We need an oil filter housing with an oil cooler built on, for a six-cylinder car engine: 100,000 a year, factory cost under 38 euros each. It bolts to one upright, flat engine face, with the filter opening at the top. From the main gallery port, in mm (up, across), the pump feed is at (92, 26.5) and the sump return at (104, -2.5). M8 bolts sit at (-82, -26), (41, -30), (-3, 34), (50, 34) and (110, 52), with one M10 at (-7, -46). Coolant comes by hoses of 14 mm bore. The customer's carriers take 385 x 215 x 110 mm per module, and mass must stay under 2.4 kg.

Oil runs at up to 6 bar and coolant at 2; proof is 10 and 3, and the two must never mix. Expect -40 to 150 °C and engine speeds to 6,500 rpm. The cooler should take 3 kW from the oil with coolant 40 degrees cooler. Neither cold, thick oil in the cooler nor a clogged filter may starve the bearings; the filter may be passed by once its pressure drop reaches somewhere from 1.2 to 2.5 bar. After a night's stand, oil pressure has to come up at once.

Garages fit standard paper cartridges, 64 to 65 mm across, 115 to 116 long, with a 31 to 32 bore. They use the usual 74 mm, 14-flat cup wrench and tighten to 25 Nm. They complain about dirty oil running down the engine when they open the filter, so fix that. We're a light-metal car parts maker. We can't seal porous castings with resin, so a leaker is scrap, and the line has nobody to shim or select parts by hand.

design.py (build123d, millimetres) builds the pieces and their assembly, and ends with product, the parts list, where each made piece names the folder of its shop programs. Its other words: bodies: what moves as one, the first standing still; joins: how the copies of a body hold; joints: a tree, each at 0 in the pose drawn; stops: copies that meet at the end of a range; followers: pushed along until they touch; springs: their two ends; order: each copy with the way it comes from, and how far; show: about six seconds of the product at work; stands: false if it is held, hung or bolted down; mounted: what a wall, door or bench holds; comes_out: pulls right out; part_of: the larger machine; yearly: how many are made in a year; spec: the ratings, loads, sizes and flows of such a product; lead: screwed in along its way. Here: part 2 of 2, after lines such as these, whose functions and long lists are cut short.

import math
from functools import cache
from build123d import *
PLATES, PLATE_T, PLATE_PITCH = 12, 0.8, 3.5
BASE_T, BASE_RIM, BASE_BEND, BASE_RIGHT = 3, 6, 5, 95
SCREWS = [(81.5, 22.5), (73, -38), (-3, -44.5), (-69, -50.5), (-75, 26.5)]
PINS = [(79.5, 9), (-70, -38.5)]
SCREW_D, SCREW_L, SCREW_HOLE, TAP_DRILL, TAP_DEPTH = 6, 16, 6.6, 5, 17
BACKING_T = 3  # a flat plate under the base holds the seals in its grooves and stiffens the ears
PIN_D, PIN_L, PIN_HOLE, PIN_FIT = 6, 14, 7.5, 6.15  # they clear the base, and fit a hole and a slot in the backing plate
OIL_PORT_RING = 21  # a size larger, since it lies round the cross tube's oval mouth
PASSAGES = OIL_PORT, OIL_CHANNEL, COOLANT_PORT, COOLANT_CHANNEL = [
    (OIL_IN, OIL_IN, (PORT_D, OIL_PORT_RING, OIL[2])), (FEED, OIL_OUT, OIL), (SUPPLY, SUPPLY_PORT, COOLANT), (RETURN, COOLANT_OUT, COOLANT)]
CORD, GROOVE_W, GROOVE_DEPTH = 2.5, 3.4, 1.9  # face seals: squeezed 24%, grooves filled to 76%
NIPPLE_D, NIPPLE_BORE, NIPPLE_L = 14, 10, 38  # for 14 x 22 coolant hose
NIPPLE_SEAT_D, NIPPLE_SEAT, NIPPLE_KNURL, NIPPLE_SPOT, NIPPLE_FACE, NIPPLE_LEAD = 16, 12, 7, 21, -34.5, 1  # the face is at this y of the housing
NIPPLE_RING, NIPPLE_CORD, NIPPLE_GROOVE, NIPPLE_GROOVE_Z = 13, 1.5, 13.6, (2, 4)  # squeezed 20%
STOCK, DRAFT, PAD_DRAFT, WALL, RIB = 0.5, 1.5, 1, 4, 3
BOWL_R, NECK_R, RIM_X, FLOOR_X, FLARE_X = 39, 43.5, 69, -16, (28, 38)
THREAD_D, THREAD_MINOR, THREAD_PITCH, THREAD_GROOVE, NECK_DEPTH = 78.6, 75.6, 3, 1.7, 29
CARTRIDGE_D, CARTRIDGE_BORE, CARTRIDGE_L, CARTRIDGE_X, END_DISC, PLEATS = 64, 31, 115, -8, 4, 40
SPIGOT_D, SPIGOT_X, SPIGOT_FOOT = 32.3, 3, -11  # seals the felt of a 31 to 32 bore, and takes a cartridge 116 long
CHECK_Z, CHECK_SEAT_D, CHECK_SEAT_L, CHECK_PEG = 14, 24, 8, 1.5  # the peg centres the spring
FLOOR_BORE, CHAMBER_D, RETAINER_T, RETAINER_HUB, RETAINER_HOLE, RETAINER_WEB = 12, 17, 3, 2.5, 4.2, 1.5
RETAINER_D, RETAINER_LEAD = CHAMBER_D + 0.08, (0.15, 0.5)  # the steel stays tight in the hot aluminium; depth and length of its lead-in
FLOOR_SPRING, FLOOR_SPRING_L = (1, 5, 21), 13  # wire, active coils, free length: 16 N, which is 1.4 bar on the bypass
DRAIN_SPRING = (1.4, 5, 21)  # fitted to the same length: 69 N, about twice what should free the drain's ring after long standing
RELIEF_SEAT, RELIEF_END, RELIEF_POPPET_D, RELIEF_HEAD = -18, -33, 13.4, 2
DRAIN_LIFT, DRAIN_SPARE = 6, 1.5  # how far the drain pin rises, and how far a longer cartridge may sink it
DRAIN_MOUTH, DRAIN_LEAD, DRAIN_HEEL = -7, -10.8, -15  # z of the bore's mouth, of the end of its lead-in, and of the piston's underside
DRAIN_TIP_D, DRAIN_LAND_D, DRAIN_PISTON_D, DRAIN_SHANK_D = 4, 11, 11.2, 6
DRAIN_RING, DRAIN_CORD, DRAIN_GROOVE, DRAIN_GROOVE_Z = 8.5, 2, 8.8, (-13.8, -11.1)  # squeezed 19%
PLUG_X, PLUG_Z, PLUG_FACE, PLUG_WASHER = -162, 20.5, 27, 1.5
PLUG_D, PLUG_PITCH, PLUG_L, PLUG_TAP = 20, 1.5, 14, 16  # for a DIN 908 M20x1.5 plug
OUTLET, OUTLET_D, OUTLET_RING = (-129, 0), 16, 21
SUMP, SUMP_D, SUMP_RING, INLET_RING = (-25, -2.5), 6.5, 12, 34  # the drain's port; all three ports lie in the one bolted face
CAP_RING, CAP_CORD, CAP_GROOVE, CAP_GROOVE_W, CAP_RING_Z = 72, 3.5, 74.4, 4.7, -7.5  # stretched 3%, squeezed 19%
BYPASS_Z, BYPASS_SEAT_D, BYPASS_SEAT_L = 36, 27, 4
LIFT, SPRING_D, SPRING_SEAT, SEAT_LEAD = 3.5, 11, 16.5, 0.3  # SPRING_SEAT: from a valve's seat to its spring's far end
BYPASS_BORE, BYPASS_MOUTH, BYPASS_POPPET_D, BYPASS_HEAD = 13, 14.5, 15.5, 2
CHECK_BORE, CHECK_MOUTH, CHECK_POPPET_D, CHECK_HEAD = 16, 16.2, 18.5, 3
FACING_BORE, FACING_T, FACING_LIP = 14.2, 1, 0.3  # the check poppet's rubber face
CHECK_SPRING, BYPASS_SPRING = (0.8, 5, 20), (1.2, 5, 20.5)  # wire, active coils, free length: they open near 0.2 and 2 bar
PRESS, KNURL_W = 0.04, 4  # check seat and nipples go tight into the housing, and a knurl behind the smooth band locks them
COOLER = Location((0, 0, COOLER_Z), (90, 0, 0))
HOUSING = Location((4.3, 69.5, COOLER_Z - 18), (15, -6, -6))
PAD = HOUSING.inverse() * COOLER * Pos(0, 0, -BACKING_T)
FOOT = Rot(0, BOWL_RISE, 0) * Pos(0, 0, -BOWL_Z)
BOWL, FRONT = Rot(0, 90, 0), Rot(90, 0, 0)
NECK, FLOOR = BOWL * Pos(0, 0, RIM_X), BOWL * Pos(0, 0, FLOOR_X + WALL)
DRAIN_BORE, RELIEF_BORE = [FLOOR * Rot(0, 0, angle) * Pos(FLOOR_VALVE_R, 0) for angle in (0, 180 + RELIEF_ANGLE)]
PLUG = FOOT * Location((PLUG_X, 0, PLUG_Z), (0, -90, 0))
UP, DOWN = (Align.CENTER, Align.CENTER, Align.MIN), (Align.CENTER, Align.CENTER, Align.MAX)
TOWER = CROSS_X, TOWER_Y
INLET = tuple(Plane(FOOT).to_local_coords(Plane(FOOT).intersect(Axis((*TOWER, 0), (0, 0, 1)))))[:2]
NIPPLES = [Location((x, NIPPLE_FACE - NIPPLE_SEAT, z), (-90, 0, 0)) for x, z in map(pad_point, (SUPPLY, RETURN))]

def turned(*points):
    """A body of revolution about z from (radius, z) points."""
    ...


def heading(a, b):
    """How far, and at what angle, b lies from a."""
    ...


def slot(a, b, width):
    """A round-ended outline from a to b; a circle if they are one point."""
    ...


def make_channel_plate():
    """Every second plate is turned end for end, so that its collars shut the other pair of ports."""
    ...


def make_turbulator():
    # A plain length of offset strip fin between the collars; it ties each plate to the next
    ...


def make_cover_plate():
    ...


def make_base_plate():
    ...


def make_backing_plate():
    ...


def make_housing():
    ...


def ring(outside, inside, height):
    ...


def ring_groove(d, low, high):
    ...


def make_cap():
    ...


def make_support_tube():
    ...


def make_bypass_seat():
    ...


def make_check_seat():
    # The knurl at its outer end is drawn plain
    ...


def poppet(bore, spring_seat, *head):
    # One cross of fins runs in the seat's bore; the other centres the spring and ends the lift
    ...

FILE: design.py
def make_bypass_poppet():
    r, cone = BYPASS_POPPET_D / 2, BYPASS_MOUTH / 2
    return poppet(BYPASS_BORE, SPRING_SEAT, (0, -1), (cone - 1, -1), (r, r - cone), (r - 0.05, BYPASS_HEAD), (0, BYPASS_HEAD))

def make_relief_poppet():
    # Its cone shuts on the edge of the reamed bore
    r, cone = RELIEF_POPPET_D / 2, FLOOR_BORE / 2
    return poppet(FLOOR_BORE, RELIEF_HEAD + FLOOR_SPRING_L, (0, -0.2), (cone - 0.2, -0.2), (r, r - cone), (r - 0.05, RELIEF_HEAD), (0, RELIEF_HEAD))


def make_check_poppet():
    # The facing is stretched over a collar into the waist behind it
    r, waist, back = CHECK_POPPET_D / 2, FACING_BORE / 2 + 0.15, FACING_LIP + FACING_T
    return poppet(CHECK_BORE, SPRING_SEAT - CHECK_PEG, (0, -0.6), (waist + 0.5, -0.6), (waist + 0.55, FACING_LIP), (waist, FACING_LIP), (waist, back), (r, back),
                  (r - 0.05, CHECK_HEAD), (0, CHECK_HEAD))


def make_check_facing():
    # Its narrow lip shuts on the seat's flat face under the light spring
    r, bore, back = CHECK_POPPET_D / 2, FACING_BORE / 2, FACING_LIP + FACING_T
    return turned((bore, FACING_LIP), (r - 0.9, FACING_LIP), (r - 0.6, 0), (r - 0.3, 0), (r, FACING_LIP), (r, back), (bore, back))


def make_spring(size, length):
    return ring(SPRING_D, SPRING_D - 2 * size[0], length)

def make_retainer():
    # A wheel with three spokes and a hub, its rim pressed flush into the bowl's floor: it seats the cooler bypass's spring, or guides and traps the drain pin
    r, (depth, length) = RETAINER_D / 2, RETAINER_LEAD
    with BuildPart() as retainer:
        with BuildSketch():
            Circle(r)
            Circle(r - RETAINER_WEB, mode=Mode.SUBTRACT)
            Circle(RETAINER_HOLE / 2 + RETAINER_WEB)
            with PolarLocations(r / 2, 3):
                Rectangle(r - 1, RETAINER_WEB)
        extrude(amount=-RETAINER_T)
        heel = retainer.faces().sort_by(Axis.Z)[0]
        chamfer(heel.outer_wire().edges(), depth, length, reference=heel)
        Cylinder(RETAINER_HOLE / 2 + RETAINER_WEB, RETAINER_HUB, align=UP)
        Hole(RETAINER_HOLE / 2)
    return retainer.part


def drain_pin_profile():
    # From the tip, which the cartridge holds down, over the land that the retainer stops, to the piston's rim
    tip, land, top, stop = DRAIN_TIP_D / 2, DRAIN_LAND_D / 2, CARTRIDGE_X - FLOOR_X - WALL, -RETAINER_T - DRAIN_LIFT
    return [(tip - 0.5, top), (tip, top - 0.5), (tip, stop), (land, stop), (land, DRAIN_GROOVE_Z[1]), (DRAIN_PISTON_D / 2, DRAIN_GROOVE_Z[0]), (DRAIN_PISTON_D / 2, DRAIN_HEEL)]


def make_drain_pin():
    # Its shank centres the spring, and meets the bore's end when the oil's pressure sinks the pin
    profile, end = drain_pin_profile(), DRAIN_HEEL - FLOOR_SPRING_L + DRAIN_SPARE
    with BuildPart() as pin:
        add(turned((0, profile[0][1]), *profile, (DRAIN_SHANK_D / 2, DRAIN_HEEL), (DRAIN_SHANK_D / 2, end), (0, end)))
        add(ring_groove(DRAIN_GROOVE, *DRAIN_GROOVE_Z), mode=Mode.SUBTRACT)
    return pin.part


def nipple_profile():
    # Outside of the hose nipple from z = 0: a loose pilot that carries the ring, the press seat, a shoulder to press on, the hose's neck and bead
    pilot, seat, r, step = NIPPLE_SEAT_D / 2 - 0.08, (NIPPLE_SEAT_D + PRESS) / 2, NIPPLE_D / 2, NIPPLE_GROOVE_Z[1] + 0.5
    return [(pilot - 0.3, 0), (pilot, 1), (pilot, step), (seat, step + 0.5), (seat, NIPPLE_SEAT), (r, NIPPLE_SEAT),
            (r, NIPPLE_L - 8), (r + 0.7, NIPPLE_L - 6), (r + 0.7, NIPPLE_L - 4), (r - 0.6, NIPPLE_L)]


def make_nipple():
    # An O-ring seals it; the knurl behind, which locks it, is drawn plain
    with BuildPart() as nipple:
        add(turned((NIPPLE_BORE / 2, 0), *nipple_profile(), (NIPPLE_BORE / 2, NIPPLE_L)))
        add(ring_groove(NIPPLE_GROOVE, *NIPPLE_GROOVE_Z), mode=Mode.SUBTRACT)
    return nipple.part


def make_channel_seal(passage):
    # A round cord that runs round a channel of the pad
    a, b, (_, inside, _) = passage
    with BuildPart() as seal:
        with BuildSketch(Plane.YZ):
            with Locations(((inside + CORD) / 2, 0)):
                Circle(CORD / 2)
        sweep(path=slot((0, 0), (math.dist(a, b), 0), inside + CORD).wire())
    return seal.part


def make_o_ring(bore, cord=CORD):
    """A ring on a piston is drawn stretched to its groove."""
    with BuildPart() as o_ring:
        Torus((bore + cord) / 2, cord / 2)
    return o_ring.part


def make_cartridge():
    # Pleats between two end discs, whose felt seals are drawn as the spigot and the tube have widened them
    with BuildPart() as cartridge:
        with Locations((0, 0, 0), (0, 0, CARTRIDGE_L - END_DISC)):
            add(ring(CARTRIDGE_D, SPIGOT_D - 0.4, END_DISC))
        with BuildSketch(Plane.XY.offset(END_DISC)):
            for inset, mode in ((0, Mode.ADD), (2.5, Mode.SUBTRACT)):
                radii = CARTRIDGE_D / 2 - 0.5 - inset, CARTRIDGE_BORE / 2 + 3.8 - inset
                Polygon(*[Vector(radii[k % 2], 0).rotate(Axis.Z, 180 * k / PLEATS) for k in range(2 * PLEATS)], align=None, mode=mode)
        extrude(amount=CARTRIDGE_L - 2 * END_DISC)
    return cartridge.part


def make_screw():
    """ISO 14583 pan head screw with a T30 six-lobe socket."""
    with BuildPart() as screw:
        Cylinder(6, 4.6, align=UP)
        fillet(screw.edges().group_by(Axis.Z)[-1], 2.2)
        Cylinder(SCREW_D / 2, SCREW_L, align=DOWN)
        chamfer(screw.edges().group_by(Axis.Z)[0], 0.6)
        with BuildSketch(Plane.XY.offset(4.6)):
            Circle(2.8)
            with PolarLocations(3.1, 6):
                Circle(1.1, mode=Mode.SUBTRACT)
        extrude(amount=-2.6, mode=Mode.SUBTRACT)
    return screw.part


def make_pin():
    # DIN 1474 half-grooved pin: its smooth half locates the cooler; the three ridges on the other, which bite into the drilled hole, are left off
    with BuildPart() as pin:
        Cylinder(PIN_D / 2, PIN_L, align=UP)
        chamfer(pin.edges().filter_by(GeomType.CIRCLE), 0.6)
    return pin.part


def make_plug():
    """DIN 908 screw plug."""
    with BuildPart() as plug:
        Cylinder(PLUG_D / 2, PLUG_L, align=DOWN)
        chamfer(plug.edges().group_by(Axis.Z)[0], 0.7 * PLUG_PITCH)
        with Locations((0, 0, -1.5 * PLUG_PITCH)):
            add(ring(PLUG_D + 2, PLUG_D - 1.6 * PLUG_PITCH, 1.5 * PLUG_PITCH), mode=Mode.SUBTRACT)
        Cylinder(12.5, 4, align=UP)
        chamfer(plug.edges().group_by(Axis.Z)[-1], 0.5)
        with BuildSketch(Plane.XY.offset(4)):
            RegularPolygon(5, 6, major_radius=False)
        extrude(amount=-7.5, mode=Mode.SUBTRACT)
    return plug.part


CHECK = HOUSING * Location((*TOWER, CHECK_Z))
RELIEF_VALVE, DRAIN = HOUSING * RELIEF_BORE * Pos(0, 0, RELIEF_SEAT), HOUSING * DRAIN_BORE
CAP = HOUSING * NECK
BYPASS = CAP * Location((0, 0, BYPASS_Z), (180, 0, 0))
SUNK = GROOVE_DEPTH - CORD / 2  # the middle of a face seal, under its face


def on_pad(passage):
    a, b, _ = passage
    return HOUSING * PAD * Location((*a, SUNK), (0, 0, heading(a, b)[1]))


if __name__ == "__main__":
    plate, turbulator, screw, pin, nipple = make_channel_plate(), make_turbulator(), make_screw(), make_pin(), make_nipple()
    retainer, nipple_ring = make_retainer(), make_o_ring(NIPPLE_GROOVE, NIPPLE_CORD)
    levels = [BASE_T + k * PLATE_PITCH for k in range(PLATES)]
    assembly = Compound(children=[
        HOUSING * make_housing(),  # Housing-1
        COOLER * Location((0, 0, -BACKING_T)) * make_backing_plate(),  # Backing plate-1
        COOLER * make_base_plate(),  # Base plate-1
        *[COOLER * Location((0, 0, z), (0, 0, 180 * k)) * plate for k, z in enumerate(levels)],  # Channel plate
        *[COOLER * Location((0, 0, z + PLATE_T), (0, 0, 90)) * turbulator for z in levels],  # Turbulator
        COOLER * Location((0, 0, BASE_T + PLATES * PLATE_PITCH)) * make_cover_plate(),  # Cover plate-1
        *[COOLER * Location((x, y, BASE_T)) * screw for x, y in SCREWS],  # Cooler screw
        *[COOLER * Location((x, y, BASE_T - PIN_L)) * pin for x, y in PINS],  # Dowel pin
        on_pad(OIL_CHANNEL) * make_channel_seal(OIL_CHANNEL),  # Oil channel seal-1
        on_pad(COOLANT_CHANNEL) * make_channel_seal(COOLANT_CHANNEL),  # Coolant channel seal-1
        on_pad(OIL_PORT) * make_o_ring(OIL_PORT_RING),  # Oil port ring-1
        on_pad(COOLANT_PORT) * make_channel_seal(COOLANT_PORT),  # Coolant port ring-1
        *[HOUSING * place * nipple for place in NIPPLES],  # Hose nipple
        *[HOUSING * place * Location((0, 0, sum(NIPPLE_GROOVE_Z) / 2)) * nipple_ring for place in NIPPLES],  # Nipple ring
        HOUSING * FOOT * Location((*INLET, SUNK)) * make_o_ring(INLET_RING),  # Inlet ring-1
        HOUSING * FOOT * Location((*OUTLET, SUNK)) * make_o_ring(OUTLET_RING),  # Outlet ring-1
        HOUSING * FOOT * Location((*SUMP, SUNK)) * make_o_ring(SUMP_RING),  # Sump ring-1
        HOUSING * PLUG * ring(PLUG_D + 4, PLUG_D + 0.2, PLUG_WASHER),  # Plug sealing ring-1
        HOUSING * PLUG * Location((0, 0, PLUG_WASHER)) * make_plug(),  # Gallery plug-1
        CHECK * make_check_seat(),  # Check valve seat-1
        CHECK * make_check_poppet(),  # Check poppet-1
        CHECK * make_check_facing(),  # Check poppet facing-1
        CHECK * Location((0, 0, CHECK_HEAD)) * make_spring(CHECK_SPRING, SPRING_SEAT - CHECK_HEAD),  # Check valve spring-1
        RELIEF_VALVE * make_relief_poppet(),  # Cooler bypass poppet-1
        RELIEF_VALVE * Location((0, 0, RELIEF_HEAD)) * make_spring(FLOOR_SPRING, FLOOR_SPRING_L),  # Floor valve spring-1
        HOUSING * RELIEF_BORE * retainer,  # Valve retainer-1
        DRAIN * make_drain_pin(),  # Drain pin-1
        DRAIN * Location((0, 0, sum(DRAIN_GROOVE_Z) / 2)) * make_o_ring(DRAIN_GROOVE, DRAIN_CORD),  # Drain ring-1
        DRAIN * Location((0, 0, DRAIN_HEEL - FLOOR_SPRING_L)) * make_spring(DRAIN_SPRING, FLOOR_SPRING_L),  # Drain spring-1
        DRAIN * retainer,  # Valve retainer-2
        CAP * make_cap(),  # Cap-1
        CAP * Location((0, 0, CAP_RING_Z)) * make_o_ring(CAP_GROOVE, CAP_CORD),  # Cap ring-1
        CAP * make_support_tube(),  # Support tube-1
        BYPASS * make_bypass_seat(),  # Bypass seat-1
        BYPASS * make_bypass_poppet(),  # Bypass poppet-1
        BYPASS * Location((0, 0, BYPASS_HEAD)) * make_spring(BYPASS_SPRING, SPRING_SEAT - BYPASS_HEAD),  # Bypass spring-1
        HOUSING * BOWL * Location((0, 0, CARTRIDGE_X)) * make_cartridge(),  # Filter cartridge-1
    ])


def point(frame, x=0, y=0, z=0):
    return [round(v, 3) for v in (frame * Location((x, y, z))).position]


def way(frame, sign=1):
    return [round(sign * v, 5) for v in Plane(frame).z_dir]


def made(folder, material, finish):
    return {"folder": folder, "material": material, "finish": finish}


OIL_RUBBER = "FKM rated for -40 C"


def o_ring(bore, cord=CORD, rubber=OIL_RUBBER):
    return {"bought": f"ORING {bore}x{cord}", "material": f"rubber {rubber}", "finish": "black rubber"}


def put(copies, frame, travel, sign=1):
    return {"put": copies, "from": way(frame, sign), "travel": travel}


CLAD, PLAIN = "aluminium 3003 brazing sheet", "aluminium 3003-H14"
NYLON = "PA66-GF30 heat-stabilised"
WIRE = "spring steel, silicon-chrome"
TRAYS = [f"Channel plate-{k + 1}" for k in range(PLATES)] + ["Cover plate-1"]
FINS = [f"Turbulator-{k + 1}" for k in range(PLATES)]
PAD_RINGS = ["Oil channel seal-1", "Coolant channel seal-1", "Oil port ring-1", "Coolant port ring-1"]
ENGINE_RINGS = ["Inlet ring-1", "Outlet ring-1", "Sump ring-1"]
RETAINERS = ["Valve retainer-1", "Valve retainer-2"]
CAP_TURNS = 4.5  # the thread is clear by then, and the cap is drawn straight out

product = {
    "name": "Oil filter housing with plate cooler",
    "yearly": 100000,
    "part_of": "car engine",
    "stands": False,
    "mounted": ["Housing-1"],
    "pieces": {
        "Housing": made("housing", "aluminium A380", "cast aluminium"),
        "Backing plate": made("backing_plate", PLAIN, "aluminium"),
        "Base plate": made("base_plate", CLAD, "aluminium"),
        "Channel plate": made("channel_plate", CLAD, "aluminium"),
        "Turbulator": made("turbulator", PLAIN, "aluminium"),
        "Cover plate": made("cover_plate", CLAD, "aluminium"),
        "Oil channel seal": made("oil_seal", f"rubber {OIL_RUBBER}", "black rubber"),
        "Coolant channel seal": made("coolant_seal", "rubber EPDM", "black rubber"),
        "Coolant port ring": made("coolant_port_ring", "rubber EPDM", "black rubber"),
        "Hose nipple": made("nipple", "aluminium 6061-T6", "aluminium"),
        "Check valve seat": made("check_seat", "aluminium 6061-T6", "aluminium"),
        "Check valve spring": made("check_spring", WIRE, "steel"),
        "Check poppet": made("check_poppet", NYLON, "black plastic"),
        "Check poppet facing": made("check_facing", f"rubber {OIL_RUBBER}", "black rubber"),
        "Cooler bypass poppet": made("cooler_bypass_poppet", NYLON, "black plastic"),
        "Drain pin": made("drain_pin", "free-cutting steel 11SMnPb30", "steel"),
        "Floor valve spring": made("floor_spring", WIRE, "steel"),
        "Drain spring": made("drain_spring", WIRE, "steel"),
        "Valve retainer": made("retainer", "sintered steel", "steel"),
        "Cap": made("cap", NYLON, "#2a2a2a plastic"),
        "Support tube": made("support_tube", NYLON, "black plastic"),
        "Bypass seat": made("bypass_seat", NYLON, "black plastic"),
        "Bypass poppet": made("bypass_poppet", NYLON, "black plastic"),
        "Bypass spring": made("bypass_spring", WIRE, "steel"),
        "Cooler screw": {"bought": f"six-lobe pan head screw ISO 14583 M{SCREW_D}x{SCREW_L} 8.8, with thread-locking patch",
                         "material": "bolt steel 23MnB4", "finish": "zinc steel", "grams": 6,
                         "threads": [{"male": True, "d": SCREW_D, "pitch": 1, "from": [0, 0, 0], "to": [0, 0, -SCREW_L]}]},
        "Dowel pin": {"bought": f"half-length grooved pin DIN 1474 {PIN_D}x{PIN_L}", "material": "free-cutting steel 11SMnPb30", "finish": "steel", "grams": 3.1},
        "Gallery plug": {"bought": "screw plug DIN908 M20x1.5, steel, hexagon socket 10", "material": "mild steel S235", "finish": "zinc steel", "grams": 42,
                         "threads": [{"male": True, "d": PLUG_D, "pitch": PLUG_PITCH, "from": [0, 0, -2.25], "to": [0, 0, -PLUG_L]}]},
        "Plug sealing ring": {"bought": "flat sealing ring DIN 7603 20 x 24 x 1.5, aluminium, for M20", "material": "aluminium 1050-H14", "finish": "aluminium", "grams": 0.5},
        "Oil port ring": o_ring(OIL_PORT_RING),
        "Nipple ring": o_ring(NIPPLE_RING, NIPPLE_CORD, "EPDM"),
        "Inlet ring": o_ring(INLET_RING),
        "Outlet ring": o_ring(OUTLET_RING),
        "Sump ring": o_ring(SUMP_RING),
        "Drain ring": o_ring(DRAIN_RING, DRAIN_CORD),
        "Cap ring": o_ring(CAP_RING, CAP_CORD),
        "Filter cartridge": {"bought": f"oil filter cartridge {CARTRIDGE_D} x {CARTRIDGE_BORE} x {CARTRIDGE_L}, pleated paper with felt end seals", "material": "paper and felt",
                             "finish": "#d9b45a paint", "grams": 79},
    },
    "bodies": {
        "housing": ["Housing-1"],
        "cap": ["Cap-1", "Cap ring-1", "Support tube-1", "Bypass seat-1", "Filter cartridge-1"],
        "check poppet": ["Check poppet-1", "Check poppet facing-1"],
        "bypass poppet": ["Bypass poppet-1"],
        "cooler bypass poppet": ["Cooler bypass poppet-1"],
        "drain pin": ["Drain pin-1", "Drain ring-1"],
    },
    "joins": [
        *[[a, b, "braze"] for a, b in zip(["Backing plate-1", "Base plate-1", *TRAYS], ["Base plate-1", *TRAYS])],
        *[[fin, tray, "braze"] for k, fin in enumerate(FINS) for tray in TRAYS[k:k + 2]],
        *[[copy, "Housing-1", "press"] for copy in ("Dowel pin-1", "Dowel pin-2", "Hose nipple-1", "Hose nipple-2", "Check valve seat-1", *RETAINERS)],
        *[[copy, "Housing-1", "press"] for copy in ENGINE_RINGS],  # only gripped by their grooves; the engine's face squeezes them
        ["Bypass seat-1", "Support tube-1", "weld"],  # an ultrasonic shear joint; the horn bears on the seat and sinks it to its ledge
        ["Support tube-1", "Cap-1", "weld"],  # spin welded all round
        ["Filter cartridge-1", "Support tube-1", "snap"],
        ["Check poppet facing-1", "Check poppet-1", "snap"],
    ],
    "joints": [
        {"name": "cap", "type": "screw", "on": "housing", "moves": "cap", "at": point(CAP), "axis": way(CAP), "pitch": THREAD_PITCH,
         "range": [0, 360 * CAP_TURNS], "comes_out": True},
        {"name": "check valve", "type": "slide", "on": "housing", "moves": "check poppet", "at": point(CHECK), "axis": way(CHECK), "range": [0, LIFT]},
        {"name": "bypass valve", "type": "slide", "on": "cap", "moves": "bypass poppet", "at": point(BYPASS), "axis": way(BYPASS), "range": [0, LIFT]},
        {"name": "cooler bypass", "type": "slide", "on": "housing", "moves": "cooler bypass poppet", "at": point(RELIEF_VALVE), "axis": way(RELIEF_VALVE), "range": [0, LIFT]},
        {"name": "drain", "type": "slide", "on": "housing", "moves": "drain pin", "at": point(DRAIN), "axis": way(DRAIN), "range": [-DRAIN_SPARE, DRAIN_LIFT]},
    ],
    "followers": [{"joint": "drain", "between": ["Drain pin-1", "Filter cartridge-1"], "toward": 1}],
    "stops": [
        {"joint": "cap", "at": 0, "between": ["Cap-1", "Housing-1"]},
        {"joint": "check valve", "at": 0, "between": ["Check poppet facing-1", "Check valve seat-1"]},
        {"joint": "check valve", "at": LIFT, "between": ["Check poppet-1", "Housing-1"]},
        {"joint": "bypass valve", "at": 0, "between": ["Bypass poppet-1", "Bypass seat-1"]},
        {"joint": "bypass valve", "at": LIFT, "between": ["Bypass poppet-1", "Support tube-1"]},
        {"joint": "cooler bypass", "at": 0, "between": ["Cooler bypass poppet-1", "Housing-1"]},
        {"joint": "cooler bypass", "at": LIFT, "between": ["Cooler bypass poppet-1", "Valve retainer-1"]},
        {"joint": "drain", "at": -DRAIN_SPARE, "between": ["Drain pin-1", "Housing-1"]},
        {"joint": "drain", "at": DRAIN_LIFT, "between": ["Drain pin-1", "Valve retainer-2"]},
    ],
    "springs": [
        {"copy": "Check valve spring-1", "from": ["check poppet", point(CHECK, z=CHECK_HEAD)], "to": ["housing", point(CHECK, z=SPRING_SEAT)]},
        {"copy": "Bypass spring-1", "from": ["bypass poppet", point(BYPASS, z=BYPASS_HEAD)], "to": ["cap", point(BYPASS, z=SPRING_SEAT)]},
        {"copy": "Floor valve spring-1", "from": ["cooler bypass poppet", point(RELIEF_VALVE, z=RELIEF_HEAD)], "to": ["housing", point(RELIEF_VALVE, z=RELIEF_HEAD + FLOOR_SPRING_L)]},
        {"copy": "Drain spring-1", "from": ["housing", point(DRAIN, z=DRAIN_HEEL - FLOOR_SPRING_L)], "to": ["drain pin", point(DRAIN, z=DRAIN_HEEL)]},
    ],
    "order": [
        {"group": "cooler", "steps": [{"put": ["Backing plate-1"]}, put(["Base plate-1"], COOLER, 20), put(TRAYS[:1], COOLER, 40),
                                      *[put([copy], COOLER, 40) for pair in zip(FINS, TRAYS[1:]) for copy in pair]]},
        {"group": "sealed cooler", "steps": [{"put": ["@cooler"]}, put(PAD_RINGS, COOLER, 10, -1)]},
        {"group": "filter", "steps": [
            {"put": ["Support tube-1"]},
            *[put([copy], CAP, 40) for copy in ("Bypass spring-1", "Bypass poppet-1", "Bypass seat-1")],
            put(["Cap-1"], CAP, 80),
            put(["Cap ring-1"], CAP, 70, -1),
            put(["Filter cartridge-1"], CAP, 110, -1)]},
        {"group": "poppet", "steps": [{"put": ["Check poppet-1"]}, put(["Check poppet facing-1"], CHECK, 12, -1)]},
        {"group": "drain", "steps": [{"put": ["Drain pin-1"]}, put(["Drain ring-1"], DRAIN, 25)]},
        *[{"group": f"nipple {k}", "steps": [{"put": [f"Hose nipple-{k}"]}, put([f"Nipple ring-{k}"], HOUSING * place, 10, -1)]} for k, place in enumerate(NIPPLES, 1)],
        {"put": ["Housing-1"]},
        *[put([copy], CHECK, 70, -1) for copy in ("Check valve spring-1", "@poppet", "Check valve seat-1")],
        *[put([copy], DRAIN, 115) for copy in ("Cooler bypass poppet-1", "Floor valve spring-1", "Drain spring-1", "@drain", *RETAINERS)],
        *[put([f"@nipple {k}"], HOUSING * place, 22) for k, place in enumerate(NIPPLES, 1)],
        put(["Plug sealing ring-1"], HOUSING * PLUG, 20),
        put(["Gallery plug-1"], HOUSING * PLUG, 20),
        put(["Dowel pin-1", "Dowel pin-2"], COOLER, 20),
        put(["@sealed cooler"], COOLER, 40),
        put([f"Cooler screw-{k + 1}" for k in range(len(SCREWS))], COOLER, 65),
        {**put(["@filter"], CAP, 90), "lead": THREAD_PITCH, "at": point(CAP)},  # pushed in straight, and turned only once the thread meets
        put(ENGINE_RINGS, HOUSING * FOOT, 15, -1),
    ],
    "spec": {
        "size": [348, 195, 99],
        # Proof pressures: in service the oil is at up to 6 bar and the coolant at up to 2.
        "loads": [{"in": "Housing-1", "bar": 10}, {"in": "Cap-1", "bar": 10}, {"in": "Hose nipple-1", "bar": 3}, {"joint": "cap", "newton_metres": 25}],
        "flows": [{"of": "engine oil", "bar": 10, "in": point(CHECK, z=-3 * CHECK_SEAT_L), "out": point(HOUSING * FOOT, *OUTLET, 8),
                   "open": {"check valve": LIFT}, "shut": {"check valve": 0}, "bore": 10},
                  {"of": "coolant", "bar": 3, "in": point(HOUSING * NIPPLES[0], z=NIPPLE_L - 3), "out": point(HOUSING * NIPPLES[1], z=NIPPLE_L - 3), "bore": 10}],
    },

    "show": [
        {"move": {"check valve": LIFT, "cooler bypass": LIFT, "bypass valve": LIFT}, "seconds": 0.6},
        {"move": {"check valve": 0, "cooler bypass": 0, "bypass valve": 0}, "seconds": 0.6},
        {"move": {"cap": 360 * CAP_TURNS}, "seconds": 2.5},
        {"move": {"cap": 0}, "seconds": 2.5},
    ],
}
